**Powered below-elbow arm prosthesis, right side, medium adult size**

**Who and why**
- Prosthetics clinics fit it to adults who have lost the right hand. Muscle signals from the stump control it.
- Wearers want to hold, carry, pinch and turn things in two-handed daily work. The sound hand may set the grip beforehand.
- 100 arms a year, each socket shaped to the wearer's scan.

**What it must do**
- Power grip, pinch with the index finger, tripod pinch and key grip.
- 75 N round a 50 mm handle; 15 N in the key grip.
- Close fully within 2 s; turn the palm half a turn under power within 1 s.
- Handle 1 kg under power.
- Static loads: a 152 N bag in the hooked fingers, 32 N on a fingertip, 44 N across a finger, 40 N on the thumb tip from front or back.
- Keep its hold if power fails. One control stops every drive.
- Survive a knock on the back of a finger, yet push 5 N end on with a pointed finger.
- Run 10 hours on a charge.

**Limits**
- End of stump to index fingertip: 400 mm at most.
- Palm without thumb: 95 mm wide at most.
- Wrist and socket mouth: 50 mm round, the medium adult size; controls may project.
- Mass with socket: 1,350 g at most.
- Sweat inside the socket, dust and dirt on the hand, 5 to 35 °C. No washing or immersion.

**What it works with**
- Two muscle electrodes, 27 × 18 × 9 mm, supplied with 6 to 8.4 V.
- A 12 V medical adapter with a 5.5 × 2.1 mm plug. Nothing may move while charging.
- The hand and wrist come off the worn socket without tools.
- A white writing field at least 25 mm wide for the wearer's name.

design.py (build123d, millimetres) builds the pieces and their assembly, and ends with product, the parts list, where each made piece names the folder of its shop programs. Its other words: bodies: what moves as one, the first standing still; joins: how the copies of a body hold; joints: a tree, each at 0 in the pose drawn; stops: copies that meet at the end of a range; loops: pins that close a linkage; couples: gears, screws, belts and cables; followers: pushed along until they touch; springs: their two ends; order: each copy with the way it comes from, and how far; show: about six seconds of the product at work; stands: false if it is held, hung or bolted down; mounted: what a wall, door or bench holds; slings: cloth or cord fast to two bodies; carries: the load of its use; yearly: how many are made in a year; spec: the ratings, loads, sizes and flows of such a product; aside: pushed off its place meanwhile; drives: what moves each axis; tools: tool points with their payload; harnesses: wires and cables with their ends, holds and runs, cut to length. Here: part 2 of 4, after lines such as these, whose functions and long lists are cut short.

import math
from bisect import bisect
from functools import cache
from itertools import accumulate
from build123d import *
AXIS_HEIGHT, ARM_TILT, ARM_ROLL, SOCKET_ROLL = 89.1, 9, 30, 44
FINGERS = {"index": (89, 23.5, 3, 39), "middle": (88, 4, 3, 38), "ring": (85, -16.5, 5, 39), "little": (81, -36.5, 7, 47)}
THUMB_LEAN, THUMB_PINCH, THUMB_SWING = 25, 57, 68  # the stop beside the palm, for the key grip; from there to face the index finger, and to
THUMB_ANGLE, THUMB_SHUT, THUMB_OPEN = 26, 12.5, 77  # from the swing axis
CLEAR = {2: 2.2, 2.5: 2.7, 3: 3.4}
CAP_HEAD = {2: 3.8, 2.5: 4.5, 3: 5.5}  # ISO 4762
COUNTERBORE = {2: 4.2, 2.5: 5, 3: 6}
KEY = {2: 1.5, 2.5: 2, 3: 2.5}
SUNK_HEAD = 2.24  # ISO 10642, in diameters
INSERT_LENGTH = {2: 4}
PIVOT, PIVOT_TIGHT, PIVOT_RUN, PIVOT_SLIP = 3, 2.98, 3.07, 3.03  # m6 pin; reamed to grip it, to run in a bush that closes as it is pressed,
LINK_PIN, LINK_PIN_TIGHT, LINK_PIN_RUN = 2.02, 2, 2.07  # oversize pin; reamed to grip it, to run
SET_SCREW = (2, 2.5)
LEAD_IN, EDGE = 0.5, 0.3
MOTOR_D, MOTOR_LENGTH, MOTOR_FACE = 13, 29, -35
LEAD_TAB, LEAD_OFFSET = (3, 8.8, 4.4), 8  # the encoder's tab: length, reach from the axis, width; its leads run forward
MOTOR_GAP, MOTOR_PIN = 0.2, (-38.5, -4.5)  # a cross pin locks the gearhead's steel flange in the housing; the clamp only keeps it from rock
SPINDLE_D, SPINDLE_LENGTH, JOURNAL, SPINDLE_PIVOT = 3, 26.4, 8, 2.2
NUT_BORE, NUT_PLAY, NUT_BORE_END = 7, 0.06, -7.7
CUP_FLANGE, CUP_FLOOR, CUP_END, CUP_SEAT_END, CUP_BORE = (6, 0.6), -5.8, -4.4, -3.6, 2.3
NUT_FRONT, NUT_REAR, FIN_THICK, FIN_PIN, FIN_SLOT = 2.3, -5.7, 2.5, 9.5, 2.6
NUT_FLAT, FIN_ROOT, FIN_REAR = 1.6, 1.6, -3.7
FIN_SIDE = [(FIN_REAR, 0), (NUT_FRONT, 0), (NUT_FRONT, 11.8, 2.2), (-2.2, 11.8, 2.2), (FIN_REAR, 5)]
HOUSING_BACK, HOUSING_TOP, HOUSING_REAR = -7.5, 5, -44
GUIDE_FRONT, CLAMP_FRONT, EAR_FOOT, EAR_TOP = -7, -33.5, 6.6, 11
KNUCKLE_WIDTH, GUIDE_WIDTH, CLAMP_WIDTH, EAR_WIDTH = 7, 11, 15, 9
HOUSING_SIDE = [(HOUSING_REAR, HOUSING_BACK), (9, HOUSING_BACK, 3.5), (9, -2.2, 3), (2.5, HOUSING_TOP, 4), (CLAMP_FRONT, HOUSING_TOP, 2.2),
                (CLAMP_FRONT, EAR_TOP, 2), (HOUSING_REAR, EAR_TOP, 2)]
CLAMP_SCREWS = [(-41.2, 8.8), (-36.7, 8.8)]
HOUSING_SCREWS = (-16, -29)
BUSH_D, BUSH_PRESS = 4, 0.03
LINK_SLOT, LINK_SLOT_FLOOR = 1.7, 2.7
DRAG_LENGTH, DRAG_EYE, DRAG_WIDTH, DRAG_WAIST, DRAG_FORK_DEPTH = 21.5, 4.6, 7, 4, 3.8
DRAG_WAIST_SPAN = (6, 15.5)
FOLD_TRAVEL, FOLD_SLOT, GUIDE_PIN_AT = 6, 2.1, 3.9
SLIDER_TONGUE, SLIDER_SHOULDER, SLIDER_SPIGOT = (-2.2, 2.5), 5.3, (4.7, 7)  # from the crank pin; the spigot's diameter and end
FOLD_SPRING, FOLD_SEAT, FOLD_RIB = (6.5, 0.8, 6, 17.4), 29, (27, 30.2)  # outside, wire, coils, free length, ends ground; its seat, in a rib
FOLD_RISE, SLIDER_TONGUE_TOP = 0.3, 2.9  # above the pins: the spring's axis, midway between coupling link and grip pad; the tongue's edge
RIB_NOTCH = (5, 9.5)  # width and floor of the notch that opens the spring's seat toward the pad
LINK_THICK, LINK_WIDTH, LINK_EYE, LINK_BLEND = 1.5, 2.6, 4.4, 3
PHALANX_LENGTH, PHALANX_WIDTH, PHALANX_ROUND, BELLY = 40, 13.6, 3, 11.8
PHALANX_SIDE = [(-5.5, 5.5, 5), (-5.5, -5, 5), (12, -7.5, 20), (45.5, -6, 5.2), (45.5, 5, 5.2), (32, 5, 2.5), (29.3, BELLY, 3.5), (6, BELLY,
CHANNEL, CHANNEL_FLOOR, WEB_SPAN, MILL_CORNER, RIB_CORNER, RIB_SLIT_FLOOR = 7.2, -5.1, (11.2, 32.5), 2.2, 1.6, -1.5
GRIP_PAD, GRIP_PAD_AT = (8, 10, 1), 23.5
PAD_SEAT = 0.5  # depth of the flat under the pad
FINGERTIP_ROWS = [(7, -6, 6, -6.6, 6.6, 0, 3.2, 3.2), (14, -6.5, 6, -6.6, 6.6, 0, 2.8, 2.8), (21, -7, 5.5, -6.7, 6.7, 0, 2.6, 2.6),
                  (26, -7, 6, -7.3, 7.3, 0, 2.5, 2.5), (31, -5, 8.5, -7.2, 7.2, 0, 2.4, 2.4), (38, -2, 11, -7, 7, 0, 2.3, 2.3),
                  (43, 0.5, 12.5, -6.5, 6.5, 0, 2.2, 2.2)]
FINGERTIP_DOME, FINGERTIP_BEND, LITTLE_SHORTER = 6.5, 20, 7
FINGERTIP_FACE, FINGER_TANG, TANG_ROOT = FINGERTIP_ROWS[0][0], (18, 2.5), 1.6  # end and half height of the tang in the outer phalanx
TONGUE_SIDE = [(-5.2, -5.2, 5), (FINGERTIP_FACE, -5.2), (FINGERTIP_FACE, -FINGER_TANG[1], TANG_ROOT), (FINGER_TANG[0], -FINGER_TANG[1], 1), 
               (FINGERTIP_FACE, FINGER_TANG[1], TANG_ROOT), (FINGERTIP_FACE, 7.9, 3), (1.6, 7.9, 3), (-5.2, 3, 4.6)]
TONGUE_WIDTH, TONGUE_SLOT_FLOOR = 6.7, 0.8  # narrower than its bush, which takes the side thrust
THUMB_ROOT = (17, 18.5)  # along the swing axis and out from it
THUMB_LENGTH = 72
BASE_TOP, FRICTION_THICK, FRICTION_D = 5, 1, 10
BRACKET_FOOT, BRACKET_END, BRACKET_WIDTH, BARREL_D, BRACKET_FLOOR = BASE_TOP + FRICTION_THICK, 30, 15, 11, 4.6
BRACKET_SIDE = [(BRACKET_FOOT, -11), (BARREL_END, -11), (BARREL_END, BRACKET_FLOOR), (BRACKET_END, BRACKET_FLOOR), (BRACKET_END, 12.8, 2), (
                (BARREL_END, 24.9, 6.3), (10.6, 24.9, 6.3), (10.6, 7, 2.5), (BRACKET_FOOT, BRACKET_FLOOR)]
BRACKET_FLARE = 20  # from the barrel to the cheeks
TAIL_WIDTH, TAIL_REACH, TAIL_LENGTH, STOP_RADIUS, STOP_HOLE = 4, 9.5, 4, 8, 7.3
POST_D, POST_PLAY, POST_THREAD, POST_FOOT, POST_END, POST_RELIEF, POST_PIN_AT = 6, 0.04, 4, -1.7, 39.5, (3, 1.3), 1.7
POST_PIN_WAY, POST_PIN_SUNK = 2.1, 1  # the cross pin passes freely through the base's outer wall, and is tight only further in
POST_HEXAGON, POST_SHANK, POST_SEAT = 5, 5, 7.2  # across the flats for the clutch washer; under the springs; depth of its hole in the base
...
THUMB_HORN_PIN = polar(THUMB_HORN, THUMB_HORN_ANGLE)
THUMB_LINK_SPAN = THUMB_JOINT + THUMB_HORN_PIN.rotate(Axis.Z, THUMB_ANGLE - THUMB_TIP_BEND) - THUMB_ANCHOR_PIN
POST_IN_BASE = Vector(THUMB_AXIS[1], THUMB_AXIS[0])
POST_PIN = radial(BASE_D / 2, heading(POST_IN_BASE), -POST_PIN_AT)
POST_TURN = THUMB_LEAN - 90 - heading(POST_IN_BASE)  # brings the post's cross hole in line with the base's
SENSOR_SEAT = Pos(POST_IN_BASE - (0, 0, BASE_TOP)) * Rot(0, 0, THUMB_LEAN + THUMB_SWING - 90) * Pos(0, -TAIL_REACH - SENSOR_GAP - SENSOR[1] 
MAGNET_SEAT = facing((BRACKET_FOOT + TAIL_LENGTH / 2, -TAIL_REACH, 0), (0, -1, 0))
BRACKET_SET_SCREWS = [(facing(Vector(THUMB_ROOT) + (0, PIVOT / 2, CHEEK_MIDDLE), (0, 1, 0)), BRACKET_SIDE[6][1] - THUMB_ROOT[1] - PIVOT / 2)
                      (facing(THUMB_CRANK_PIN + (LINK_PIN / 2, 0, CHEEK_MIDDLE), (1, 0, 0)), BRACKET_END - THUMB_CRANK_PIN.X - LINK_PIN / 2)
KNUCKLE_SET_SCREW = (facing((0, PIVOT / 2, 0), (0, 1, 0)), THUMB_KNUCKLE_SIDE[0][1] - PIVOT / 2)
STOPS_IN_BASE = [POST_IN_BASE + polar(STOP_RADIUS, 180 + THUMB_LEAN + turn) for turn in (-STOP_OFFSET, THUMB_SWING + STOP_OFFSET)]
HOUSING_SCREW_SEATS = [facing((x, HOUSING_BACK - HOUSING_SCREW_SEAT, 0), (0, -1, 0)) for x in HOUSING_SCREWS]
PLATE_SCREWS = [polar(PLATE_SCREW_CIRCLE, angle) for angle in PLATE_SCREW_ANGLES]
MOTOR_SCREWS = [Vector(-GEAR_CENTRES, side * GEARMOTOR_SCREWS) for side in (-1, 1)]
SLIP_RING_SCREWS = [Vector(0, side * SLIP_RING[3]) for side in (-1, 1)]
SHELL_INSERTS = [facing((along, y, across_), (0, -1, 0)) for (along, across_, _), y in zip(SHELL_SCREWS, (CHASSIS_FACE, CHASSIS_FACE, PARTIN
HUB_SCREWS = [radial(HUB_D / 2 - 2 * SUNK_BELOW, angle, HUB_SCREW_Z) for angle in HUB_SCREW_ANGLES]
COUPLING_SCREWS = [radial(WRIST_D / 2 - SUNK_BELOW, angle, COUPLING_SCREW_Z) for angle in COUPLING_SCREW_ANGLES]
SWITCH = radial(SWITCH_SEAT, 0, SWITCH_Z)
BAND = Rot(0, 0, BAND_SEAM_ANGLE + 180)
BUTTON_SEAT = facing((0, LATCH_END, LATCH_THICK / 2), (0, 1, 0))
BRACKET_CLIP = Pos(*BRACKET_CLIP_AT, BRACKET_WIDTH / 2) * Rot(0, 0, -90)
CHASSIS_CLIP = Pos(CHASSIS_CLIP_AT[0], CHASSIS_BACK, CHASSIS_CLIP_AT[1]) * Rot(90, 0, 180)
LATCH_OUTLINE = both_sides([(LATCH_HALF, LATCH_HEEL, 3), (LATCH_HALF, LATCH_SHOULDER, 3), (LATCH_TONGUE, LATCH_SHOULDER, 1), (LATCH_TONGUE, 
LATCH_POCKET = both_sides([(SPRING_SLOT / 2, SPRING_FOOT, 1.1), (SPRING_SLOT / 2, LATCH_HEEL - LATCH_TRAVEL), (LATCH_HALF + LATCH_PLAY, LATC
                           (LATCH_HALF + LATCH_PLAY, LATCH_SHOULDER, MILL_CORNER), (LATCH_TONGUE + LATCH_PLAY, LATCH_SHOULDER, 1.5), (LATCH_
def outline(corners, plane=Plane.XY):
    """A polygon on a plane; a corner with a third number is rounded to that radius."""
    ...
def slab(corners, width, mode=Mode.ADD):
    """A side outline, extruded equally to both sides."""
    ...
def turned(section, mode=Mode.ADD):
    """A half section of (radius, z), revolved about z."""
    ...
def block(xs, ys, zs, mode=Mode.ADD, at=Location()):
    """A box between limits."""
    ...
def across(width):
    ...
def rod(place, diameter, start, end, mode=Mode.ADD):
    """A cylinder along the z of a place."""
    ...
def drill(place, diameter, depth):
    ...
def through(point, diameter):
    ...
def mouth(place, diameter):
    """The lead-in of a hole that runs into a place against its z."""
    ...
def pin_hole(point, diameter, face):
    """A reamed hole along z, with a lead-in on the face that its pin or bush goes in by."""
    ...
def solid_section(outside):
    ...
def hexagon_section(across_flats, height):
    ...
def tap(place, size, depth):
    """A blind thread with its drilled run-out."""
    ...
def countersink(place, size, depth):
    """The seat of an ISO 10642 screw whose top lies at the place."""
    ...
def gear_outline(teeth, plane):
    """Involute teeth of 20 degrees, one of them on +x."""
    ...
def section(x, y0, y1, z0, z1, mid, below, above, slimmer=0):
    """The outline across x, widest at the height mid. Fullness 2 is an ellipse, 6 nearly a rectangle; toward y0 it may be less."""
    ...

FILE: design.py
def even(rows, count):
    """Rows at even steps, on curves that pass through the given ones without overshooting."""
    steps = [math.hypot(b[0] - a[0], max(abs(v - u) for u, v in zip(a[1:5], b[1:5]))) for a, b in zip(rows, rows[1:])]
    rates = [[(v - u) / h for u, v in zip(a, b)] for a, b, h in zip(rows, rows[1:], steps)]
    slopes = [rates[0], *([2 * p * q / (p + q) if p * q > 0 else 0 for p, q in zip(a, b)] for a, b in zip(rates, rates[1:])), rates[-1]]
    out = []
    for i in range(count):
        s, k = i * sum(steps) / (count - 1), 0
        while k < len(steps) - 1 and s > steps[k]:
            s, k = s - steps[k], k + 1
        t, h = s / steps[k], steps[k]
        out.append([(1 + 2 * t) * (1 - t) ** 2 * a + t * (1 - t) ** 2 * h * p + t * t * (3 - 2 * t) * b + t * t * (t - 1) * h * q
                    for a, b, p, q in zip(rows[k], rows[k + 1], slopes[k], slopes[k + 1])])
    return out


def inset(rows, wall):
    """The rows of the surface that lies one wall further in."""
    out = []
    for k, row in enumerate(rows):
        a, b = rows[max(k - 1, 0)], rows[min(k + 1, len(rows) - 1)]
        out.append((row[0], *(row[i] + wall * math.hypot(1, (b[i] - a[i]) / (b[0] - a[0])) * (1 if i % 2 else -1) for i in range(1, 5)), *row[5:]))
    return out


def dome(row, depth, lean=0):
    """Rows that close a body beyond a row, leaning toward y by an angle."""
    x, y0, y1, z0, z1, mid, *fullness = row
    rows = []
    for angle in (20, 40, 55, 70, 82):
        out, size = depth * math.sin(math.radians(angle)), math.cos(math.radians(angle))
        y, half = (y0 + y1) / 2 + out * math.tan(math.radians(lean)), size * (y1 - y0) / 2
        rows.append((x + out, y - half, y + half, mid + (z0 - mid) * size, mid + (z1 - mid) * size, mid, *fullness))
    return sorted(rows)


def body(rows, count=20, at=Location()):
    return Solid.make_loft([at * section(*row) for row in even(rows, count)])


@cache
def hand_body(wall=0):
    """The outside of the palm, or the room a wall within it."""
    rows = inset(HAND_ROWS, wall) if wall else HAND_ROWS
    return body(rows, 20, Rot(90, 0, 0))


@cache
def fingertip_body(shorter=0):
    rows = FINGERTIP_ROWS[:1] + [(x - shorter, *rest) for x, *rest in FINGERTIP_ROWS if x - shorter > FINGERTIP_ROWS[0][0]]
    return body(rows + dome(rows[-1], FINGERTIP_DOME, FINGERTIP_BEND), 26)


@cache
def thumb_body():
    return body(THUMB_ROWS)


@cache
def boot_body(wall=0, folded=True):
    """The boot's outside, or the surface a wall within it: a fan of sections from the palm round to the cuff on the thumb."""
    _, inner, outer, palm, back, _, fullness, behind, fuller = THUMB_ROWS[0]
    on_thumb = lambda x, y: tuple(Vector(THUMB_ROOT) + Vector(x, y).rotate(Axis.Z, THUMB_ANGLE))[:2]
    cuff = [(*on_thumb(x, outer + BOOT_WALL), *on_thumb(x, inner - BOOT_WALL), palm - BOOT_WALL, back + BOOT_WALL, fullness - fuller, fullness - behind, fuller) for x in BOOT_CUFF]
    places, rows, run, last = [], [], Vector(), Vector()
    for k, (x0, y0, x1, y1, palm, back, fullness, slimmer, fuller) in enumerate(even([(*row, 0, 0) for row in BOOT_ROWS] + cuff, 4 * BOOT_FOLDS + 3)):
        fold = BOOT_FOLD_HEIGHT * math.sin(k * math.pi / 4) ** 2 if folded and k < 4 * BOOT_FOLDS else 0
        span, middle = Vector(x0 - x1, y0 - y1), Vector(x0 + x1, y0 + y1) / 2
        run, last, half = run + (middle - last).rotate(Axis.Z, 90 - heading(span)), middle, span.length / 2  # across the sections and along them
        places.append(SWING * Pos(middle) * Rot(0, 0, heading(span) - 90) * Rot(-90, 0, 0) * Pos(-run.X, 0, -run.Y))
        # the folds gather toward the crease in the web
        rows.append((run.X, -back - fold, fold - palm, run.Y - half, run.Y + half + fold / 2, run.Y + 2 * fold, fullness - fold / 8, fullness + fuller, slimmer))
    return Solid.make_loft([place * section(*row) for place, row in zip(places, inset(rows, wall))])


@cache
def socket_body(wall=0):
    return body(inset(even(SOCKET_ROWS, 28), wall), 28)


@cache
def liner_body(wall=0):
    bed = [row for row in inset(even(SOCKET_ROWS, 28), SOCKET_WALL + LINER_GAP) if row[0] > LINER_BED]
    rows = inset(LINER_ROWS + [(x, y0 + LINER_FLEX, y1 - LINER_FLEX, *rest) for x, y0, y1, *rest in bed], wall)
    return body(dome(rows[0], wall - LINER_DOME) + rows, 36)


@cache
def electrode_seats():
    return [on_skin(liner_body(), (ELECTRODE_X, 0, -3), (0, side, 0)) for side in (-1, 1)]


def liner_nuts():
    return [place * Pos(0, 0, -LINER_GRIP) * Rot(180, 0, 0) for place in liner_screw_seats()]


@cache
def liner_screw_seats():
    return [on_skin(socket_body(), *way) for way in LINER_SCREWS]


@cache
def key_seat():
    switch_top = CHASSIS_BACK - BOARD_BOSS[1] - HAND_BOARD_THICK - MODE_SWITCH_HEIGHT
    return on_skin(hand_body(), (MODE_SWITCH[0], switch_top, MODE_SWITCH[1]), (KEY_LEAN, -1, 0))


@cache
def jack_seat():
    return on_skin(socket_body(), *JACK_WAY) * Pos(0, 0, -1)


# ---- Pieces of a digit's drive
def make_actuator_housing():
    """Carries the knuckle, guides the lead nut, and holds the motor by a cross pin and a clamp across the nut's slot."""
    rear = facing((HOUSING_REAR, 0, 0), (-1, 0, 0))
    with BuildPart() as housing:
        slab(HOUSING_SIDE, CLAMP_WIDTH)
        for side in (-1, 1):
            block((CLAMP_FRONT, FAR), across(FAR), (side * GUIDE_WIDTH / 2, side * FAR), Mode.SUBTRACT)
            block((GUIDE_FRONT, FAR), across(FAR), (side * KNUCKLE_WIDTH / 2, side * FAR), Mode.SUBTRACT)
            block(across(FAR), (EAR_FOOT, FAR), (side * EAR_WIDTH / 2, side * FAR), Mode.SUBTRACT)
        for diameter, start, end in ((MOTOR_D, HOUSING_REAR, MOTOR_FACE + MOTOR_GAP), (NUT_BORE, MOTOR_FACE + MOTOR_GAP, NUT_BORE_END)):
            drill(rear, diameter, end - HOUSING_REAR)
            mouth(facing((start, 0, 0), (-1, 0, 0)), diameter)
        drill(rear, BUSH_D, CUP_SEAT_END - HOUSING_REAR)
        with BuildSketch(Plane.XZ.offset(LEAD_IN - NUT_BORE / 2)):
            with Locations((GUIDE_FRONT - FAR / 2, 0)):
                SlotOverall(FAR, FIN_SLOT)
        extrude(amount=-FAR, mode=Mode.SUBTRACT)
        block((LINK_SLOT_FLOOR, FAR), across(FAR), across(LINK_SLOT), Mode.SUBTRACT)
        pin_hole((0, 0), BUSH_D, KNUCKLE_WIDTH / 2)
        pin_hole(ANCHOR_PIN, LINK_PIN_TIGHT, KNUCKLE_WIDTH / 2)
        pin_hole(MOTOR_PIN, LINK_PIN_TIGHT, CLAMP_WIDTH / 2)
        for screw in CLAMP_SCREWS:
            through(screw, 2)
            rod(Pos(*screw), CLEAR[2], -FAR, 0, Mode.SUBTRACT)
        for x in HOUSING_SCREWS:
            drill(facing((x, HOUSING_BACK, 0), (0, -1, 0)), 2, -HOUSING_BACK)
    return housing.part


def make_thrust_cup():
    """Steadies the spindle's tip and takes its thrust: the grip, and 490 N when 32 N press on a straight finger, go into the housing and not through the gearhead."""
    with BuildPart() as cup:
        turned(CUP_OUTSIDE + CUP_INSIDE)
    return cup.part


def make_thumb_thrust_cup():
    """Its flange reaches over the end of the spindle's thread, and stops the nut at the open thumb."""
    with BuildPart() as cup:
        turned(THUMB_CUP_OUTSIDE + THUMB_CUP_INSIDE)
    return cup.part


def make_lead_nut():
    """A piston with an M3 thread; its fin stands in the housing's slot and carries the drag link's pin. The pull lifts its rear, which is a full round land."""
    with BuildPart() as nut:
        rod(ALONG_ARM, NUT_BORE - NUT_PLAY, NUT_REAR, NUT_FRONT)
        for side in (-1, 1):
            extrude(outline([(NUT_FLAT, side * FIN_THICK / 2, FIN_ROOT), (NUT_FLAT, side * FAR), (FAR, side * FIN_THICK / 2)], Plane.YZ.offset(FIN_REAR)), FAR, mode=Mode.SUBTRACT)
        slab(FIN_SIDE, FIN_THICK)
        rod(ALONG_ARM, SPINDLE_D, -FAR, FAR, Mode.SUBTRACT)
        through((0, FIN_PIN), LINK_PIN_RUN)
    return nut.part


def make_drag_link():
    with BuildPart() as link:
        with BuildSketch():
            with Locations((DRAG_LENGTH / 2, 0)):
                SlotCenterToCenter(DRAG_LENGTH, DRAG_EYE)
        extrude(amount=DRAG_WIDTH / 2, both=True)
        for side in (-1, 1):
            block(DRAG_WAIST_SPAN, across(FAR), (side * DRAG_WAIST / 2, side * FAR), Mode.SUBTRACT)
        for fork in ((-FAR, DRAG_FORK_DEPTH), (DRAG_LENGTH - DRAG_FORK_DEPTH, FAR)):
            block(fork, across(FAR), across(FIN_SLOT), Mode.SUBTRACT)
        pin_hole((0, 0), LINK_PIN_TIGHT, DRAG_WIDTH / 2)
        pin_hole((DRAG_LENGTH, 0), LINK_PIN_RUN, DRAG_WIDTH / 2)
    return link.part


def make_knuckle_bush():
    with BuildPart() as bush:
        turned(BUSH_OUTSIDE + BUSH_INSIDE)
    return bush.part


# ---- Fingers
def make_first_phalanx():
    """A channel, open to the palm. The drag link pulls on the rear ends of the slots in its belly; a rib, slit for the coupling link, seats the fold spring."""
    with BuildPart() as phalanx:
        slab(PHALANX_SIDE, PHALANX_WIDTH)
        fillet(phalanx.faces().filter_by(Axis.Z).edges(), PHALANX_ROUND)
        for (start, end), corner, depth in ((FOLD_RIB, RIB_CORNER, -FAR), (WEB_SPAN, MILL_CORNER, FAR)):
            with BuildSketch(Plane.XZ.offset(-CHANNEL_FLOOR)):
                with Locations((start - FAR / 2, 0), (end + FAR / 2, 0)):
                    RectangleRounded(FAR, CHANNEL, corner)
            extrude(amount=depth, mode=Mode.SUBTRACT)
        block(across(FAR), (RIB_SLIT_FLOOR, FAR), across(LINK_SLOT + SEAM), Mode.SUBTRACT)
        block(across(FAR), (RIB_NOTCH[1], FAR), across(RIB_NOTCH[0]), Mode.SUBTRACT)
        rod(Pos(0, CRANK_PIN.Y) * FOLD_AXIS, FOLD_SPRING[0] + SEAM, 0, FOLD_SEAT, Mode.SUBTRACT)
        block(across(FAR), (BELLY - PAD_SEAT, FAR), across(FAR), Mode.SUBTRACT)
        with BuildSketch():
            SlotCenterPoint((CRANK_PIN + FOLD_SLOT_END) / 2, CRANK_PIN, FOLD_SLOT)
        extrude(amount=FAR, both=True, mode=Mode.SUBTRACT)
        pin_hole((0, 0), PIVOT_TIGHT, PHALANX_WIDTH / 2)
        pin_hole((PHALANX_LENGTH, 0), PIVOT_TIGHT, PHALANX_WIDTH / 2)
    return phalanx.part


def make_fold_slider():
    """Its tongue stands in the drag link's fork; the crank pin and a guide pin carry it in the slots of the phalanx."""
    with BuildPart() as slider:
        turned(solid_section(SLIDER_OUTSIDE))
        for side in (-1, 1):
            block((side * FIN_THICK / 2, side * FAR), across(FAR), (-FAR, SLIDER_TONGUE[1]), Mode.SUBTRACT)
        block(across(FAR), (-FAR, FOLD_RISE - SLIDER_TONGUE_TOP), (-FAR, SLIDER_TONGUE[1]), Mode.SUBTRACT)
        for z in (0, GUIDE_PIN_AT):
            rod(Pos(0, FOLD_RISE) * radial(0, 0, z), LINK_PIN_TIGHT, -FAR, FAR, Mode.SUBTRACT)
    return slider.part


def make_fold_spring():
    outside, wire, _, _ = FOLD_SPRING
    return ring(outside - 2 * wire, outside, FOLD_FITTED)


def make_middle_knuckle():
    """Carries the middle joint's bush and the coupling link's pin; the outer phalanx is glued on its tang."""
    with BuildPart() as knuckle_:
        slab(TONGUE_SIDE, TONGUE_WIDTH)
        block(across(FAR), (TONGUE_SLOT_FLOOR, FAR), across(LINK_SLOT), Mode.SUBTRACT)
        pin_hole((0, 0), BUSH_D, TONGUE_WIDTH / 2)
        pin_hole(HORN_PIN, LINK_PIN_TIGHT, TONGUE_WIDTH / 2)
    return knuckle_.part


def outer_phalanx(shorter):
    end, half = FINGER_TANG[0] + LEAD_IN, FINGER_TANG[1] + PRINT_GAP / 2
    pocket = [(FINGERTIP_FACE - 1, half + TANG_ROOT + 1), (FINGERTIP_FACE + TANG_ROOT, half), (end, half)]
    with BuildPart() as phalanx:
        add(fingertip_body(shorter))
        slab(pocket + [(x, -y) for x, y in reversed(pocket)], TONGUE_WIDTH + PRINT_GAP, Mode.SUBTRACT)
        block((0, FAR), across(FAR), (0, FAR), Mode.SUBTRACT, Pos(-shorter, 0) * TIP_PAD)
    return phalanx.part


def make_outer_phalanx():
    return outer_phalanx(0)


def make_little_phalanx():
    return outer_phalanx(LITTLE_SHORTER)


def make_fingertip_pad():
    with BuildPart() as pad:
        add(TIP_PAD.inverse() * fingertip_body())
        block((0, FAR), across(FAR), (0, FAR), Mode.INTERSECT)
    return pad.part


def make_grip_pad():
    length, width, thickness = GRIP_PAD
    with BuildPart() as pad:
        with BuildSketch():
            RectangleRounded(length, width, length / 6)
        extrude(amount=thickness)
    return pad.part


def flat_link(length, first_hole):
    with BuildPart() as link:
        with BuildSketch() as flat:
            Rectangle(length, LINK_WIDTH, align=(Align.MIN, Align.CENTER))
            with Locations((0, 0), (length, 0)):
                Circle(LINK_EYE / 2)
            fillet([corner for corner in flat.vertices() if abs(corner.Y) > LINK_WIDTH / 4], LINK_BLEND)
        extrude(amount=LINK_THICK)
        through((0, 0), first_hole)
        through((length, 0), LINK_PIN_RUN)
    return link.part


def make_coupling_link():
    return flat_link(LINK_LENGTH, LINK_PIN_RUN)


# ---- Thumb
def make_thumb_link():
    return flat_link(THUMB_LINK_SPAN.length, STUD_RUN)


def make_link_stud():
    """A shoulder screw, M2, with a hexagon socket."""
    with BuildPart() as stud:
        turned(solid_section(STUD_OUTSIDE))
        extrude(hexagon_section(STUD_SOCKET[0], STUD_OUTSIDE[0][1]), STUD_SOCKET[1], mode=Mode.SUBTRACT)
        drill(facing((0, 0, STUD_OUTSIDE[0][1]), (0, 0, -1)), STUD_SOCKET[0], STUD_SOCKET[1] + EDGE)  # room for the broach's chips
    return stud.part


def make_thumb_post():
    """Stands at its full diameter in the hand base, where a cross pin takes the clutch's torque and pull."""
    with BuildPart() as post:
        turned(solid_section(POST_SECTION))
        with BuildSketch(Plane.XY.offset(HEXAGON_SPAN[0])):
            Circle(POST_D)
            RegularPolygon(POST_HEXAGON / 2, 6, major_radius=False, rotation=-POST_TURN, mode=Mode.SUBTRACT)
        extrude(amount=FAR, mode=Mode.SUBTRACT)
        rod(radial(0, 0, POST_PIN_AT), LINK_PIN_TIGHT, -FAR, FAR, Mode.SUBTRACT)
    return post.part


def make_friction_washer():
    return ring(POST_D + PRINT_GAP, FRICTION_D, FRICTION_THICK)


def vee(apex, top):
    return [(0, apex), (top - apex, top), (apex - top, top)]


def make_detent_ring():
    """Turns with the bracket by a lug between its cheeks."""
    with BuildPart() as ring_:
        with BuildSketch() as flat:
            Circle(DETENT_D / 2)
            Rectangle(CHANNEL - 2 * SLIP_FIT, DETENT_LUG, align=(Align.CENTER, Align.MIN))
            fillet([corner for corner in flat.vertices() if 0 < corner.Y < DETENT_D / 2], TANG_ROOT)
        extrude(amount=DETENT_THICK)
        through((0, 0), POST_D + 2 * SLIP_FIT)
        for angle in DETENT_GROOVES:
            extrude(outline(vee(DETENT_THICK - GROOVE_DEPTH, DETENT_THICK), Plane.YZ.rotated((0, 0, angle))), DETENT_D, both=True, mode=Mode.SUBTRACT)
    return ring_.part


def make_clutch_washer():
    """Slides on the post's hexagon; its ridge lies in a groove of the detent ring."""
    with BuildPart() as washer:
        extrude(outline(vee(-DETENT_GAP - GROOVE_DEPTH, 0), Plane.YZ), DETENT_D, both=True)
        rod(Location(), DETENT_D, -RIDGE_HEIGHT, 0, Mode.INTERSECT)
        rod(Location(), DETENT_D, 0, WASHER_THICK)
        extrude(hexagon_section(POST_HEXAGON + HEXAGON_PLAY, 0), FAR, both=True, mode=Mode.SUBTRACT)
    return washer.part


def make_cheek_bush():
    with BuildPart() as bush:
        turned(CHEEK_BUSH_OUTSIDE + CHEEK_BUSH_INSIDE)
    return bush.part

def make_thumb_bracket():
    """Swings on the post; its cheeks carry the thumb's pivot and crank pin, and its tail meets the stops."""
    flare = polar(1, BRACKET_FLARE)
    apex = -BARREL_D / 2 / flare.Y
    cheek = [(apex + BRACKET_WIDTH / 2 * flare.X / flare.Y, BRACKET_WIDTH / 2), (FAR, BRACKET_WIDTH / 2)]
    with BuildPart() as bracket:
        extrude(outline([(apex, 0, BARREL_D / 2), *cheek, *[(y, -z) for y, z in reversed(cheek)]], Plane.YZ.offset(BRACKET_FOOT)), BRACKET_END - BRACKET_FOOT)
        block((BRACKET_FOOT, BRACKET_FOOT + TAIL_LENGTH), (-TAIL_REACH, 0), across(TAIL_WIDTH))
        slab(BRACKET_SIDE, FAR, Mode.INTERSECT)
        block(across(FAR), (BRACKET_FLOOR, FAR), across(CHANNEL), Mode.SUBTRACT)
        rod(ALONG_ARM, POST_D, -FAR, FAR, Mode.SUBTRACT)
        pin_hole(THUMB_ROOT, PIVOT_SLIP, -BRACKET_WIDTH / 2)
        pin_hole(THUMB_CRANK_PIN, LINK_PIN_RUN, -BRACKET_WIDTH / 2)
        for place, _ in BRACKET_SET_SCREWS:
            rod(place, SET_SCREW[0], -LINK_PIN / 2, FAR, Mode.SUBTRACT)
        rod(Pos(THUMB_ANCHOR_PIN), 2, -FAR, 0, Mode.SUBTRACT)
        drill(MAGNET_SEAT, MAGNET[0] + 2 * SLIP_FIT, MAGNET[1])
        drill(BRACKET_CLIP * Pos(0, CLIP_SCREW), 2, BRACKET_WIDTH / 2)
    return bracket.part


def make_cable_clip():
    leg = LEAD_GRIP / 2 + CLIP_WALL
    with BuildPart() as clip:
        block(across(CLIP_WIDTH), (-leg, leg), (0, LEAD_GRIP + CLIP_WALL))
        block(across(CLIP_WIDTH), (0, CLIP_SCREW + CLIP_WIDTH / 2), (0, CLIP_WALL))
        block(across(FAR), across(LEAD_GRIP), (0, LEAD_GRIP), Mode.SUBTRACT)
        through((0, CLIP_SCREW), CLEAR[2])
    return clip.part


def make_thumb_shell():
    """Fits on the housing's clamp, is screwed to its back by a tongue, and forks round the thumb's outer joint."""
    start, width, thickness = THUMB_TONGUE
    way_height, way_outer, way_inner = THUMB_LINK_WAY
    clamp_end, motor_end = PRINT_GAP - HOUSING_REAR, MOTOR_LENGTH - MOTOR_FACE + LEAD_IN
    top, (run, fall) = thickness - HOUSING_BACK, THUMB_TONGUE_BEVEL
    tongue = [(-HOUSING_BACK, width / 2), (top - fall, width / 2), (top, width / 2 - run)]
    with BuildPart() as shell:
        add(thumb_body())
        with BuildSketch():
            with Locations((THUMB_WALL_END, 0)):
                Rectangle(FAR, FAR, align=(Align.MIN, Align.CENTER))
                SlotCenterToCenter(2 * (THUMB_LENGTH - THUMB_WALL_END), 2 * THUMB_CHEEK, mode=Mode.SUBTRACT)
        extrude(amount=FAR, both=True, mode=Mode.SUBTRACT)
        block((THUMB_WALL_END, FAR), across(FAR), across(THUMB_FORK), Mode.SUBTRACT)
        extrude(outline(tongue + [(y, -z) for y, z in reversed(tongue)], Plane.YZ.offset(start)), THUMB_ROWS[0][0] + 1 - start)
        for land, span in THUMB_LANDS:
            block((0, clamp_end), (land, -HOUSING_BACK), across(span + 2 * PRINT_GAP), Mode.SUBTRACT)
            with BuildSketch(Plane.YZ):
                with Locations((land + LAND_CUTTER / 2, 0)):
                    SlotCenterToCenter(span, LAND_CUTTER, rotation=90)
            extrude(amount=clamp_end, mode=Mode.SUBTRACT)
        block((0, THUMB_RELIEF), (-FAR, -EAR_FOOT), across(FAR), Mode.SUBTRACT)
        block((0, THUMB_RELIEF), (-FAR, THUMB_LANDS[0][0] + LAND_CUTTER / 2), (-way_outer, (CLAMP_WIDTH + LAND_CUTTER) / 2), Mode.SUBTRACT)  # the ways of link and cutter open into it
        block((0, clamp_end), (-EAR_TOP, 0), (-EAR_WIDTH / 2 - 2 - PRINT_GAP, 0), Mode.SUBTRACT)  # for the clamp screws' heads
        rod(ALONG_ARM, MOTOR_D + 2 * THUMB_MOTOR_GAP, 0, motor_end, Mode.SUBTRACT)
        block((0, motor_end), across(THUMB_LEAD_WAY[0]), (-way_outer, 0), Mode.SUBTRACT)
        block((0, THUMB_LENGTH), across(way_height), (-way_outer, -way_inner), Mode.SUBTRACT)
        block((clamp_end, motor_end), across(THUMB_LEAD_WAY[0]), (0, THUMB_LEAD_WAY[1]), Mode.SUBTRACT)
        block((0, clamp_end), across(LEAD_TAB[2] + PRINT_GAP), (0, LEAD_TAB[1] + SEAM), Mode.SUBTRACT)
        block((0, clamp_end), across(LEAD_GRIP), (0, THUMB_LEAD_WAY[1]), Mode.SUBTRACT)  # grips the lead against the housing
        through((THUMB_LENGTH, 0), CHEEK_BUSH[0])
        for x in HOUSING_SCREWS:
            seat = facing((-x, HOUSING_SCREW_SEAT - HOUSING_BACK, 0), (0, 1, 0))
            drill(seat, CLEAR[2] + SEAM, HOUSING_SCREW_SEAT)
            rod(seat, COUNTERBORE[2] + SEAM, 0, thickness, Mode.SUBTRACT)
    return shell.part


def make_thumb_knuckle():
    boss, near, far = THUMB_KNUCKLE_Z
    with BuildPart() as knuckle_:
        extrude(outline(THUMB_KNUCKLE_SIDE, Plane.XY.offset(near)), far - near)
        rod(Location(), THUMB_BOSS_D, boss, 0)
        block((0, TANG[0]), across(TANG[1]), across(TANG[2]))
        pin_hole((0, 0), PIVOT_SLIP, boss)
        rod(KNUCKLE_SET_SCREW[0], SET_SCREW[0], -PIVOT / 2, FAR, Mode.SUBTRACT)
        pin_hole(THUMB_HORN_PIN, LINK_PIN_TIGHT, near)
    return knuckle_.part


@cache
def thumb_tip_body():
    return body(THUMB_TIP_ROWS + dome(THUMB_TIP_ROWS[-1], THUMB_TIP_DOME, THUMB_TIP_LEAN))


def make_thumb_tip():
    with BuildPart() as tip:
        add(thumb_tip_body())
        block((0, TANG[0]), across(TANG[1]), across(TANG[2]), Mode.SUBTRACT)
    return tip.part


def boot_tuck(mode):
    block((BOOT_TUCK[0], FAR), across(FAR), (BOOT_TUCK[1], FAR), mode)


def pleat(wall=0):
    with BuildPart() as blade:
        extrude(PLEAT * Face(outline(PLEAT_OUTLINE, Plane.XZ).outer_wire().offset_2d(PLEAT_GAP / 2 + wall)), PLEAT_GAP / 2 + wall, both=True)
        fillet(blade.faces().filter_by(PLEAT.y_axis).edges(), EDGE + wall)
    return blade.part


def boot_bed():
    """What the boot's rim ends on."""
    with BuildPart() as bed:
        add(hand_body())
        boot_tuck(Mode.SUBTRACT)
        add(hand_body(SHELL_WALL + BOOT_WALL))
    return bed.part


def boot_hollow():
    """Where the rim isn't tucked in, it leaves a flange that is glued on the palm shell's ledge."""
    crease, opening = pleat(BOOT_WALL), thumb_opening()
    with BuildPart() as flange:
        add(hand_body(-BOOT_WALL))
        boot_tuck(Mode.SUBTRACT)
        add(opening, mode=Mode.SUBTRACT)
        thumb_ways()
    with BuildPart() as hollow:
        add(boot_body(BOOT_WALL))
        add(crease, mode=Mode.SUBTRACT)
        add(flange.part, mode=Mode.SUBTRACT)
    return hollow.part


def boot_outside(fuller=0):
    with BuildPart() as lipped:
        add(boot_body(-BOOT_LIP - fuller, False))
        add(hand_body(SHELL_WALL), mode=Mode.INTERSECT)
        boot_tuck(Mode.INTERSECT)
        add(boot_body(-fuller))
    return lipped.part


def make_thumb_boot():
    outside, cuts = boot_outside(), (pleat(), boot_hollow(), boot_bed())
    with BuildPart() as boot:
        add(outside)
        for cut in cuts:
            add(cut, mode=Mode.SUBTRACT)
    return boot.part


# ---- Palm
def knuckle_line(along):
    return Pos(along, 0, 0) * Rot(0, KNUCKLE_SLANT, 0)


def shell_screw_seat(along, across_, seat):
    return facing((along, seat, across_), (0, -1, 0))


def hand_room(front, web=0):
    """The hollow of a shell; webs tie its screw bosses to the nearest walls."""
    with BuildPart() as room:
        add(hand_body(SHELL_WALL))
        block((-SHELL_WALL, FAR), across(FAR), across(2 * FAR), Mode.SUBTRACT, knuckle_line(front))
        block((-FAR, COLLAR), across(FAR), across(FAR), Mode.SUBTRACT)
        *at_knuckles, at_heel = [Pos(along, across_) for along, across_, _ in SHELL_SCREWS]
        with BuildSketch(Plane.XZ):
            if web:
                with Locations([boss * Rot(0, 0, -KNUCKLE_SLANT) * Pos(web / 2, 0) for boss in at_knuckles]):
                    SlotCenterToCenter(web, SHELL_BOSS_D)
                with Locations(at_heel * Pos(SHELL_BOSS_D / 2, SHELL_BOSS_D / 2)):
                    RectangleRounded(web, web, SHELL_BOSS_D / 2, align=Align.MAX)
            else:
                with Locations(*at_knuckles, at_heel):
                    Circle(SHELL_BOSS_D / 2)
        extrude(amount=FAR, both=True, mode=Mode.SUBTRACT)
    return room.part


def thumb_opening():
    with BuildPart() as opening:
        add(boot_body(BOOT_LEDGE, False))
        with Locations(ALONG_ARM):  # toward the wrist its edge is square to the wall
            Cone(*HEEL_CONE, align=UP, mode=Mode.SUBTRACT)
    return opening.part


def thumb_way(along, width, beyond, mode):
    block(along, (0, FAR), (-width / 2 - LEAD_IN, BRACKET_WIDTH / 2 + beyond), mode, SWING * Rot(-THUMB_SWING, 0, 0))


def thumb_ways():
    rod(SWING * ALONG_ARM, BRACKET_ROOM_D, BRACKET_FOOT - LEAD_IN, BRACKET_FOOT + TAIL_LENGTH, Mode.SUBTRACT)
    for start, width, beyond in THUMB_OPENING:
        thumb_way((start, THUMB_OPENING_END), width, beyond, Mode.SUBTRACT)


def boot_way():
    with BuildPart() as way_:
        add(boot_body())
        boot_tuck(Mode.INTERSECT)
    return way_.part


def make_palm_shell():
    room, opening, tucked = hand_room(PALM_FRONT, SHELL_WEB), thumb_opening(), boot_way()
    with BuildPart() as edge_break:
        start, width, beyond = THUMB_OPENING[-1]
        thumb_way((0, start + 1), width, beyond, Mode.ADD)
        with Locations(ALONG_ARM * Pos(0, 0, -HEEL_BREAK)):
            Cone(*HEEL_CONE, align=UP, mode=Mode.SUBTRACT)
    with BuildPart() as shell:
        add(hand_body())
        add(room, mode=Mode.SUBTRACT)
        block((0, FAR), across(FAR), across(2 * FAR), Mode.SUBTRACT, knuckle_line(PALM_FRONT))
        block(across(2 * FAR), (-FAR, PARTING), across(FAR), Mode.SUBTRACT)
        extrude(Face(outline(BACK_TONGUE, Plane.XZ.offset(-BACK_TONGUE_TOP)).outer_wire().offset_2d(SEAM)), FAR, dir=(0, -1, 0), mode=Mode.SUBTRACT)
        add(opening, mode=Mode.SUBTRACT)
        add(tucked, mode=Mode.SUBTRACT)
        rod(ALONG_ARM, BASE_D + SEAM, -FAR, BASE_TOP + SEAM, Mode.SUBTRACT)
        block((-FAR, BASE_TOP + SEAM), (-FAR, 0), across(BASE_D + SEAM), Mode.SUBTRACT)
        thumb_ways()
        add(edge_break.part, mode=Mode.SUBTRACT)
        for name in FINGERS:  # windows for the housings and drag links
            block(WINDOW_SPAN, (-FAR, HOUSING_TOP + LEAD_IN), across(GUIDE_WIDTH + 1), Mode.SUBTRACT, knuckle(name))
            block(WINDOW_SPAN, (0, WINDOW_TOP), across(DRAG_WIDTH + 1), Mode.SUBTRACT, knuckle(name))
        for place in SHELL_INSERTS[:2]:  # these bosses stand on the chassis
            rod(place, SHELL_BOSS_D - 2 * SEAM, CHASSIS_FACE - PARTING - 1, 0)
        for place in SHELL_INSERTS:
            drill(place, 3, INSERT_LENGTH[2] + 2)
    return shell.part


def make_back_shell():
    room, opening, tucked = hand_room(BACK_FRONT), thumb_opening(), boot_way()
    with BuildPart() as palm_side:
        block(across(2 * FAR), (PARTING, FAR), across(FAR))
        extrude(outline(BACK_TONGUE, Plane.XZ.offset(-BACK_TONGUE_TOP)), FAR, mode=Mode.SUBTRACT)
    with BuildPart() as shell:
        add(hand_body())
        add(room, mode=Mode.SUBTRACT)
        block((0, FAR), across(FAR), across(2 * FAR), Mode.SUBTRACT, knuckle_line(BACK_FRONT))
        add(palm_side.part, mode=Mode.SUBTRACT)
        add(opening, mode=Mode.SUBTRACT)
        add(tucked, mode=Mode.SUBTRACT)
        rod(ALONG_ARM, BASE_D + SEAM, -FAR, BASE_TOP + SEAM, Mode.SUBTRACT)
        for name in FINGERS:  # notches for the knuckles
            low, high = across(PHALANX_WIDTH + 1)
            block((GUIDE_FRONT, FAR), (HOUSING_BACK - LEAD_IN, FAR), (-FAR if name == "little" else low, FAR if name == "index" else high), Mode.SUBTRACT, knuckle(name))
        for place in SHELL_INSERTS[:2]:  # these bosses end on the chassis
            rod(place, SHELL_BOSS_D + 1, -FAR, CHASSIS_THICK, Mode.SUBTRACT)
        for screw in SHELL_SCREWS:
            rod(shell_screw_seat(*screw), COUNTERBORE[2] + SEAM, 0, FAR, Mode.SUBTRACT)
            drill(shell_screw_seat(*screw), CLEAR[2] + SEAM, FAR)
        rod(key_seat(), MODE_KEY[0] + PRINT_GAP, -MODE_KEY[1], 1, Mode.SUBTRACT)
        drill(key_seat(), KEY_HOLE, 2 * SHELL_WALL)
    return shell.part


def make_mode_key():
    """A membrane in the back of the hand; its stem presses the switch that changes the grip."""
    with BuildPart() as key:
        for diameter, depth in (MODE_KEY, KEY_STEM):
            Cylinder(diameter / 2, depth, align=DOWN)
    return key.part


def make_palm_pad():
    """Follows the palm from the thumb's web to round the edge of the hand."""
    length, width, thickness = PALM_PAD
    with BuildPart() as pad:
        with BuildSketch(PALM_PAD_PLANE):
            RectangleRounded(length, width, PALM_PAD_CORNER)
        extrude(amount=FAR)
        add(hand_body(-thickness), mode=Mode.INTERSECT)
        add(hand_body(), mode=Mode.SUBTRACT)
    return pad.part


def make_chassis():
    """The plate behind the four finger housings; it stands on the hand base by its foot and carries the board on its back."""
    with BuildPart() as chassis:
        block((BASE_TOP, FAR), (CHASSIS_BACK, CHASSIS_FACE), across(FAR))
        extrude(outline(CHASSIS_RIBS, Plane.XZ.offset(-FOOT_TOP)), FOOT_TOP - CHASSIS_FACE)
        block(SEAT_RIB[:2], (CHASSIS_FACE, CHASSIS_FACE + SEAT_RIB[2]), (knuckle("little").position.Z, knuckle("index").position.Z))
        extrude(outline(CHASSIS_OUTLINE, Plane.XZ), FAR, mode=Mode.INTERSECT)
        extrude(outline(CHASSIS_WINDOW, Plane.XZ), FAR, mode=Mode.SUBTRACT)
        for name in FINGERS:
            block((HOUSING_REAR, 0), (HOUSING_BACK, 0), across(GUIDE_WIDTH + SEAT_PLAY), Mode.SUBTRACT, knuckle(name))
            for seat in HOUSING_SCREW_SEATS:
                drill(knuckle(name) * seat, CLEAR[2], FAR)
                rod(knuckle(name) * seat, COUNTERBORE[2], 0, FAR, Mode.SUBTRACT)
        for hole in HAND_BOARD_HOLES:
            boss = shell_screw_seat(*hole, CHASSIS_BACK)
            rod(boss, BOARD_BOSS[0], 0, BOARD_BOSS[1])
            rod(boss, 2, -FAR, FAR, Mode.SUBTRACT)
        drill(CHASSIS_CLIP * Pos(0, CLIP_SCREW), 2, CHASSIS_THICK)
        for screw in SHELL_SCREWS[:2]:
            drill(shell_screw_seat(*screw), CLEAR[2] + SEAM, FAR)
        for y, z in FOOT_SCREWS:
            tap(facing((BASE_TOP, y, z), (-1, 0, 0)), 3, FOOT_TAPPED)
    return chassis.part


def make_hand_board():
    with BuildPart() as board:
        extrude(outline(HAND_BOARD), HAND_BOARD_THICK)
        for hole in HAND_BOARD_HOLES:
            through(hole, CLEAR[2])
    return board.part


def make_hand_base():
    with BuildPart() as base:
        turned(BASE_OUTSIDE + BASE_INSIDE)
        for y, x in FOOT_SCREWS:
            through((x, y), CLEAR[3])
            rod(Pos(x, y), COUNTERBORE[3], 0, FAR, Mode.SUBTRACT)
        for point, diameter, depth in ((POST_IN_BASE, POST_D, POST_SEAT), *((stop, PIVOT_TIGHT, STOP_HOLE) for stop in STOPS_IN_BASE)):
            seat = facing(point - (0, 0, BASE_TOP), (0, 0, -1))
            drill(seat, diameter, depth)
            mouth(seat, diameter)
        drill(POST_PIN, LINK_PIN_TIGHT, BASE_D / 2)
        drill(POST_PIN, POST_PIN_WAY, BASE_D / 2 - POST_IN_BASE.length)
        tap(SENSOR_SEAT * Pos(SENSOR_SCREW, 0), 2, SENSOR_TAPPED)
        for angle in HUB_SCREW_ANGLES:
            tap(radial(SPIGOT_D / 2, angle, HUB_SCREW_Z), 2.5, HUB_TAPPED)
    return base.part


# ---- Wrist
def make_rotor_hub():
    with BuildPart() as hub:
        turned(HUB_OUTSIDE + HUB_INSIDE)
        with BuildSketch(Plane.XY.offset(HEXAGON_START)):
            Circle(HUB_D / 2)
            RegularPolygon((HEXAGON - SLIP_FIT) / 2, 6, major_radius=False, mode=Mode.SUBTRACT)
        extrude(amount=FAR, mode=Mode.SUBTRACT)
        for place in HUB_SCREWS:
            countersink(place, 2.5, HUB_D - SPIGOT_D)
    return hub.part


def outrigger_room():
    diameter, width, corner = OUTRIGGER_ROOM
    with BuildSketch(Plane.XY.offset(OUTRIGGER_FLOOR), mode=Mode.PRIVATE) as room:
        Circle(diameter / 2)
        Rectangle(FAR, width, align=(Align.MAX, Align.CENTER), mode=Mode.INTERSECT)
        fillet(room.vertices().group_by(Axis.X)[0], corner)
    return room.sketch


def make_wrist_housing():
    with BuildPart() as housing:
        turned(TUBE_OUTSIDE + TUBE_INSIDE)
        extrude(outrigger_room(), FAR, mode=Mode.SUBTRACT)
        for screw in PLATE_SCREWS:
            tap(Pos(screw + (0, 0, PLATE_AT)), 2.5, PLATE_TAPPED)
        for place in COUPLING_SCREWS:
            countersink(place, 2, WRIST_D - WRIST_BORE)
        drill(SWITCH, SWITCH_THREAD, SWITCH_DEPTH)
    return housing.part


def make_wrist_wheel():
    with BuildPart() as wheel:
        extrude(gear_outline(WHEEL_TEETH, Plane.XY.offset(WHEEL_SPAN[0])), WHEEL_SPAN[1] - WHEEL_SPAN[0])
        rod(Location(), WHEEL_HUB_D, BEARINGS_END, WHEEL_SPAN[0])
        with BuildSketch():
            RegularPolygon(HEXAGON / 2, 6, major_radius=False)
        extrude(amount=FAR, mode=Mode.SUBTRACT)
    return wheel.part


def make_wrist_pinion():
    with BuildPart() as pinion:
        extrude(gear_outline(PINION_TEETH, Plane.XY.offset(PINION_SPAN[0])), PINION_SPAN[1] - PINION_SPAN[0])
        rod(Location(), PINION_HUB_D, PINION_SPAN[1], PINION_END)
        with BuildSketch():  # a D, whose flat carries the torque; the pinion floats on it between the plate and the outrigger
            Circle(GEARMOTOR[3] / 2 + PINION_PLAY)
            with Locations((GEARMOTOR_FLAT + PINION_PLAY, 0)):
                Rectangle(FAR, FAR, align=(Align.MIN, Align.CENTER), mode=Mode.SUBTRACT)
        extrude(amount=FAR, mode=Mode.SUBTRACT)
        rod(Location(), BUSH_D, PINION_SPAN[0], PINION_SEAT_END, Mode.SUBTRACT)
    return pinion.part


def make_pinion_bush():
    with BuildPart() as bush:
        turned(PINION_BUSH_OUTSIDE + PINION_BUSH_INSIDE)
    return bush.part


def make_motor_plate():
    """Its rim is a pilot in the housing, and sets the gears' centres and the slip ring on the bearings' axis. Its outrigger reaches round the pinion."""
    with BuildPart() as plate:
        turned(PLATE_OUTSIDE + PLATE_INSIDE)
        with BuildSketch():
            Circle(PLATE_SEAT / 2)
            with Locations((OUTRIGGER_FACE, 0)):
                Rectangle(FAR, OUTRIGGER_WIDTH, align=(Align.MAX, Align.CENTER), mode=Mode.SUBTRACT)
            SlotCenterPoint((OUTRIGGER_FACE, 0), (-GEAR_CENTRES, 0), OUTRIGGER_EYE, mode=Mode.SUBTRACT)
            fillet(vertices().sort_by_distance((OUTRIGGER_FACE, 0, 0))[:2], MILL_CORNER)
        extrude(amount=-FAR, mode=Mode.SUBTRACT)
        seat = Pos(-GEAR_CENTRES, 0, PLATE_THICK)
        drill(seat, GEARMOTOR[2], PLATE_THICK)
        mouth(seat, GEARMOTOR[2])
        block((OUTRIGGER_FACE, 0), across(FAR), (OUTRIGGER_THROAT, 0), Mode.SUBTRACT)
        pin_hole((-GEAR_CENTRES, 0), PIVOT_TIGHT, OUTRIGGER_END)
        for screw in PLATE_SCREWS:
            through(screw, CLEAR[2.5])
        for screw in SLIP_RING_SCREWS:
            through(screw, 2)
        for screw in MOTOR_SCREWS:
            countersink(facing(screw, (0, 0, -1)), 2, PLATE_THICK)
    return plate.part


def make_coupling():
    """Closes the wrist; its grooved stem latches in the socket ring."""
    with BuildPart() as coupling:
        turned(COUPLING_OUTSIDE + COUPLING_INSIDE)
        block((-FAR, 0), across(MOTOR_NOTCH), (0, TUBE_END), Mode.SUBTRACT)
        through((DOWEL_RADIUS, 0), PIVOT_TIGHT)
        for angle in COUPLING_SCREW_ANGLES:
            drill(radial(WRIST_BORE / 2, angle, COUPLING_SCREW_Z), 2, WRIST_BORE / 4)
    return coupling.part


def tape(radius, span, arc):
    """A strip round the wrist's axis, its middle on +x."""
    with BuildPart() as strip:
        with BuildSketch(Plane.XZ.rotated((0, 0, -arc / 2))):
            with Locations((radius, span[0])):
                Rectangle(BAND_THICK, span[1] - span[0], align=Align.MIN)
        revolve(axis=Axis.Z, revolution_arc=arc)
    return strip.part


def make_white_band():
    strip = tape(WRIST_D / 2, BAND_SPAN, 360 - BAND_GAP)
    with BuildPart() as band:
        add(strip)
        rod(BAND.inverse() * SWITCH, BAND_HOLE, -SWITCH_DEPTH, FAR, Mode.SUBTRACT)
    return band.part


def make_white_tab():
    return tape(HUB_D / 2, TAB_SPAN, TAB_ARC)

# ---- Socket
def make_socket_ring():
    """Its flange seats on the socket's end. The glue goes on the ring, ahead of the latch's slot, and is wiped toward the flange."""
    with BuildPart() as ring_:
        turned(SOCKET_RING_OUTSIDE + SOCKET_RING_INSIDE)
        extrude(outline(LATCH_POCKET, Plane.XY.offset(LATCH_FLOOR)), FAR, mode=Mode.SUBTRACT)
        through((DOWEL_RADIUS, 0), PIVOT_RUN)
        for screw in CAP_SCREWS:
            tap(Pos(*screw, SOCKET_RING_END), 2.5, CAP_TAPPED)
    return ring_.part


def make_ring_cap():
    """The stem's second bearing, 11 behind the mouth of the first."""
    with BuildPart() as cap:
        turned(CAP_OUTSIDE + CAP_INSIDE)
        for screw in CAP_SCREWS:
            through(screw, CLEAR[2.5])
            rod(Pos(*screw), COUNTERBORE[2.5], CAP_SCREW_SEAT, FAR, Mode.SUBTRACT)
        for screw in CRADLE_SCREWS:
            through(screw, 2.5)
    return cap.part


def make_latch():
    """A slide whose hole stands off the stem's centre until the button is pressed. Both faces are milled, so that it drops into the stem's groove."""
    with BuildPart() as latch:
        extrude(outline(LATCH_OUTLINE), LATCH_THICK)
        through((0, LATCH_TRAVEL), LATCH_HOLE)
        tap(BUTTON_SEAT, 2, BUTTON_TAPPED)
    return latch.part


def make_release_button():
    with BuildPart() as button:
        turned(BUTTON_OUTSIDE + BUTTON_INSIDE)
    return button.part


def make_latch_spring():
    outside, wire, fitted, _ = LATCH_SPRING
    return ring(outside - 2 * wire, outside, fitted)


def make_battery_cradle():
    """A sleeve for the pack on a flange, with a barbed tongue in its floor and bosses for the power board on its roof."""
    thick, wide, long_ = BATTERY
    middle, start = BATTERY_AT
    floor, roof, end = middle - thick / 2 - PRINT_GAP, middle + thick / 2 + PRINT_GAP, start + long_ + PRINT_GAP
    with BuildPart() as cradle:
        rod(Location(), CRADLE_D, CAP_END, CAP_END + CRADLE_FLANGE)
        block((floor - CRADLE_WALL, roof + CRADLE_WALL), across(wide + 2 * (PRINT_GAP + CRADLE_WALL)), (CAP_END, CRADLE_END))
        block((floor, roof), across(wide + 2 * PRINT_GAP), (start, 2 * FAR), Mode.SUBTRACT)
        block((floor, FAR), across(wide - 2 * CRADLE_WALL), (CAP_END + CRADLE_FLANGE, start), Mode.SUBTRACT)
        rod(Location(), CRADLE_HOLE, 0, CAP_END + CRADLE_FLANGE, Mode.SUBTRACT)  # passes the plug of the wrist's lead
        for screw in CRADLE_SCREWS:
            through(screw, CLEAR[2.5] + SEAM)
        block((floor - CRADLE_WALL, floor), across(CRADLE_TONGUE), (CRADLE_END, end))
        barb = [(floor - CRADLE_WALL, end), (floor + PRINT_GAP + BARB, end), (floor + PRINT_GAP + BARB, end + LEAD_IN), (floor, end + BARB_LENGTH), (floor - CRADLE_WALL, end + BARB_LENGTH)]
        extrude(outline(barb, Plane.XZ), CRADLE_TONGUE / 2, both=True)
        for hole in POWER_BOARD_HOLES:
            rod(POWER_BOARD_SEAT * Pos(*hole), BOARD_BOSS[0] + 1, roof - POWER_BOARD_AT[0], 0)
            drill(POWER_BOARD_SEAT * Pos(*hole), 3, POWER_BOARD_AT[0] - roof)
    return cradle.part


def strap_sector(inner, outer, margin):
    """Part of a ring round the strap's axis, a margin larger than the strap."""
    half = STRAP_RIVET_ANGLE + math.degrees((STRAP_END + margin) / STRAP_RADIUS)
    with BuildPart() as sector:
        with BuildSketch(Plane.XZ.rotated((-half, 0, 0))):
            with Locations((0, (inner + outer) / 2)):
                Rectangle(STRAP_WIDTH + 2 * margin, outer - inner)
        revolve(axis=Axis.X, revolution_arc=2 * half)
    return sector.part


def make_outer_socket():
    under = STRAP_RADIUS - STRAP_SEAT
    seat, above, below = strap_sector(under, STRAP_RADIUS, 1), strap_sector(STRAP_RADIUS, STRAP_RADIUS + 3, LEAD_IN), strap_sector(under - 3, under, LEAD_IN)
    with BuildPart() as room:
        add(socket_body(SOCKET_WALL))
        block((0, CAP_END), across(FAR), across(FAR), Mode.SUBTRACT)
    with BuildPart() as socket:
        add(socket_body())
        add(room.part, mode=Mode.SUBTRACT)
        extrude(outline(SOCKET_TRIM, Plane.XZ), FAR, both=True, mode=Mode.SUBTRACT)
        rod(ALONG_ARM, SOCKET_RING_D + 2 * BOND_GAP, 0, CAP_END + 1, Mode.SUBTRACT)
        with BuildSketch(Plane(WRIST_IN_SOCKET * radial(0, 90, LATCH_Z + LATCH_THICK / 2))):
            SlotOverall(*BUTTON_SLOT, rotation=90)
        extrude(amount=FAR, mode=Mode.SUBTRACT)
        add(STRAP * seat)
        add([STRAP * above, STRAP * below], mode=Mode.SUBTRACT)
        for place in RIVET_SEATS:
            drill(STRAP * place, RIVET[0] + SEAM, STRAP_WIDTH)
        rod(facing((CAP_END + DRAIN[0] / 2 - EDGE, 0, 0), DRAIN[1]), DRAIN[0], 0, FAR, Mode.SUBTRACT)
        for place in liner_screw_seats():
            rod(place, LINER_LAND[0], -LINER_LAND[1], -1)
            drill(place * Pos(0, 0, 1), CLEAR[3], 2 * SOCKET_WALL)
            rod(place, COUNTERBORE[3] + 1, -LINER_SCREW_SEAT, 1, Mode.SUBTRACT)
        rod(jack_seat(), JACK_BOSS[0] + 2, -JACK_BOSS[1], -LEAD_IN)
        rod(jack_seat(), JACK_BOSS[0] - 3, 0, 3, Mode.SUBTRACT)
        drill(jack_seat(), JACK_D + SEAM, 2 * JACK_BOSS[1])
    return socket.part


def electrode_outline(margin, height):
    with BuildSketch(Plane.XY.offset(height), mode=Mode.PRIVATE) as sketch:
        RectangleRounded(ELECTRODE[0] + 2 * margin, ELECTRODE[1] + 2 * margin, ELECTRODE_ROUND[0] + margin)
    return sketch.sketch


def make_electrode_collar():
    """A U in section, shut toward the skin: its outer wall is bonded in the window, its inner one is stretched on the electrode, behind the shoulder."""
    with BuildPart() as collar:
        extrude(electrode_outline(2 * COLLAR_WALL, 0), -LINER_WALL)
        extrude(electrode_outline(COLLAR_WALL, 0) - electrode_outline(0, 0), COLLAR_WALL - LINER_WALL, mode=Mode.SUBTRACT)
        extrude(electrode_outline(-COLLAR_WALL, 0), -LINER_WALL, mode=Mode.SUBTRACT)
    return collar.part


def make_inner_socket():
    """Holds the stump, grips above the elbow by its wings, and carries both electrodes."""
    with BuildPart() as liner:
        add(liner_body())
        rod(ALONG_ARM, LINER_FOOT_D, LINER_ROWS[0][0] - LINER_DOME - LEAD_IN, LINER_ROWS[0][0])
        for place in electrode_seats():
            extrude(place * electrode_outline(2 * COLLAR_WALL + ELECTRODE_BOSS[0], EDGE), -ELECTRODE_BOSS[1])
        for place in liner_screw_seats():
            rod(place, LINER_LAND[0], -LINER_GRIP, -LINER_LAND[1])
        add(liner_body(LINER_WALL), mode=Mode.SUBTRACT)
        trim = extrude(outline(LINER_TRIM, Plane.XZ.rotated((LINER_TRIM_ROLL, 0, 0))), FAR, both=True, mode=Mode.SUBTRACT)
        fillet([edge for edge in liner.edges() if edge.geom_type != GeomType.LINE and trim.distance_to(edge @ 0.5) < SLIP_FIT], LINER_RIM_ROUND)
        for place in electrode_seats():
            extrude(place * electrode_outline(2 * COLLAR_WALL, 0), ELECTRODE[1], both=True, mode=Mode.SUBTRACT)
        for place in liner_nuts():
            drill(place, SLEEVE_NUT[0], LINER_GRIP)
            rod(place, SLEEVE_NUT[2] + PRINT_GAP, 0, LINER_WALL, Mode.SUBTRACT)
    return liner.part


def make_strap():
    strip = strap_sector(STRAP_RADIUS, STRAP_RADIUS + STRAP_THICK, 0)
    with BuildPart() as strap:
        add(strip)
        fillet([edge for edge in strap.edges() if math.isclose(edge.length, STRAP_THICK)], STRAP_CORNER)
        for place in RIVET_SEATS:
            drill(place * Pos(0, 0, 1), RIVET[0] + SEAM, STRAP_WIDTH)
    return strap.part


def make_elbow_rest():
    with BuildPart() as rest:
        with BuildSketch(Plane.XY.offset(-REST_DEPTH)):
            with Locations((sum(REST_SPAN) / 2, REST_SIDEWAYS)):
                RectangleRounded(REST_SPAN[1] - REST_SPAN[0], REST_WIDTH, REST_WIDTH / 6)
        extrude(amount=REST_WIDTH)
        chamfer(rest.faces().sort_by(Axis.Z)[0].edges(), LEAD_IN)
        add(Rot(SOCKET_ROLL - REST_ROLL, 0, 0) * socket_body(), mode=Mode.SUBTRACT)
    return rest.part


# ---- Bought parts
def ring(bore, outside, height):
    with BuildPart() as part:
        Cylinder(outside / 2, height, align=UP)
        through((0, 0), bore)
    return part.part


def key_socket(across_flats, top, depth):
    with BuildSketch(Plane.XY.offset(top), mode=Mode.PRIVATE) as hexagon:
        RegularPolygon(across_flats / 2, 6, major_radius=False)
    extrude(hexagon.sketch, -depth, mode=Mode.SUBTRACT)


def make_cap_screw(size, length):
    """ISO 4762"""
    with BuildPart() as screw:
        turned([(0, -length), (size / 2, -length, size / 8), (size / 2, 0), (CAP_HEAD[size] / 2, 0), (CAP_HEAD[size] / 2, size, size / 10), (0, size)])
        key_socket(KEY[size], size, size / 2)
    return screw.part


def make_sunk_screw(size, length):
    """ISO 10642"""
    head = SUNK_HEAD * size
    with BuildPart() as screw:
        turned([(0, -length), (size / 2, -length, size / 10), (size / 2, (size - head) / 2), (head / 2, 0), (0, 0)])
        key_socket(size * 2 / 3, 0, size * 0.4)
    return screw.part


def make_button_screw(length):
    """ISO 7380 M3"""
    with BuildPart() as screw:
        turned([(0, -length), (1.5, -length, 0.3), (1.5, 0), (2.85, 0), (2.85, 0.3), (2.4, 0.9), (1.3, 1.65), (0, 1.65)])
        key_socket(2, 1.65, 1)
    return screw.part


def make_set_screw(size, length):
    """ISO 4026"""
    with BuildPart() as screw:
        turned([(0, -length), (size / 2, -length, size / 8), (size / 2, 0), (0, 0)])
        key_socket(0.45 * size, 0, 0.4 * size)
    return screw.part


def make_pin(diameter, length):
    """A ground dowel pin."""
    with BuildPart() as pin:
        Cylinder(diameter / 2, length, align=UP)
        chamfer(pin.edges().filter_by(GeomType.CIRCLE), diameter / 10)
    return pin.part


def make_nut(thread, across_flats, height, overall):
    with BuildPart() as nut:
        with BuildSketch():
            RegularPolygon(across_flats / 2, 6, major_radius=False)
        extrude(amount=height)
        Cylinder(0.45 * across_flats, overall, align=UP)
        through((0, 0), thread)
    return nut.part


def make_insert(size):
    with BuildPart() as insert:
        Cylinder((size + 1) / 2, INSERT_LENGTH[size], align=DOWN)
        through((0, 0), size)
    return insert.part
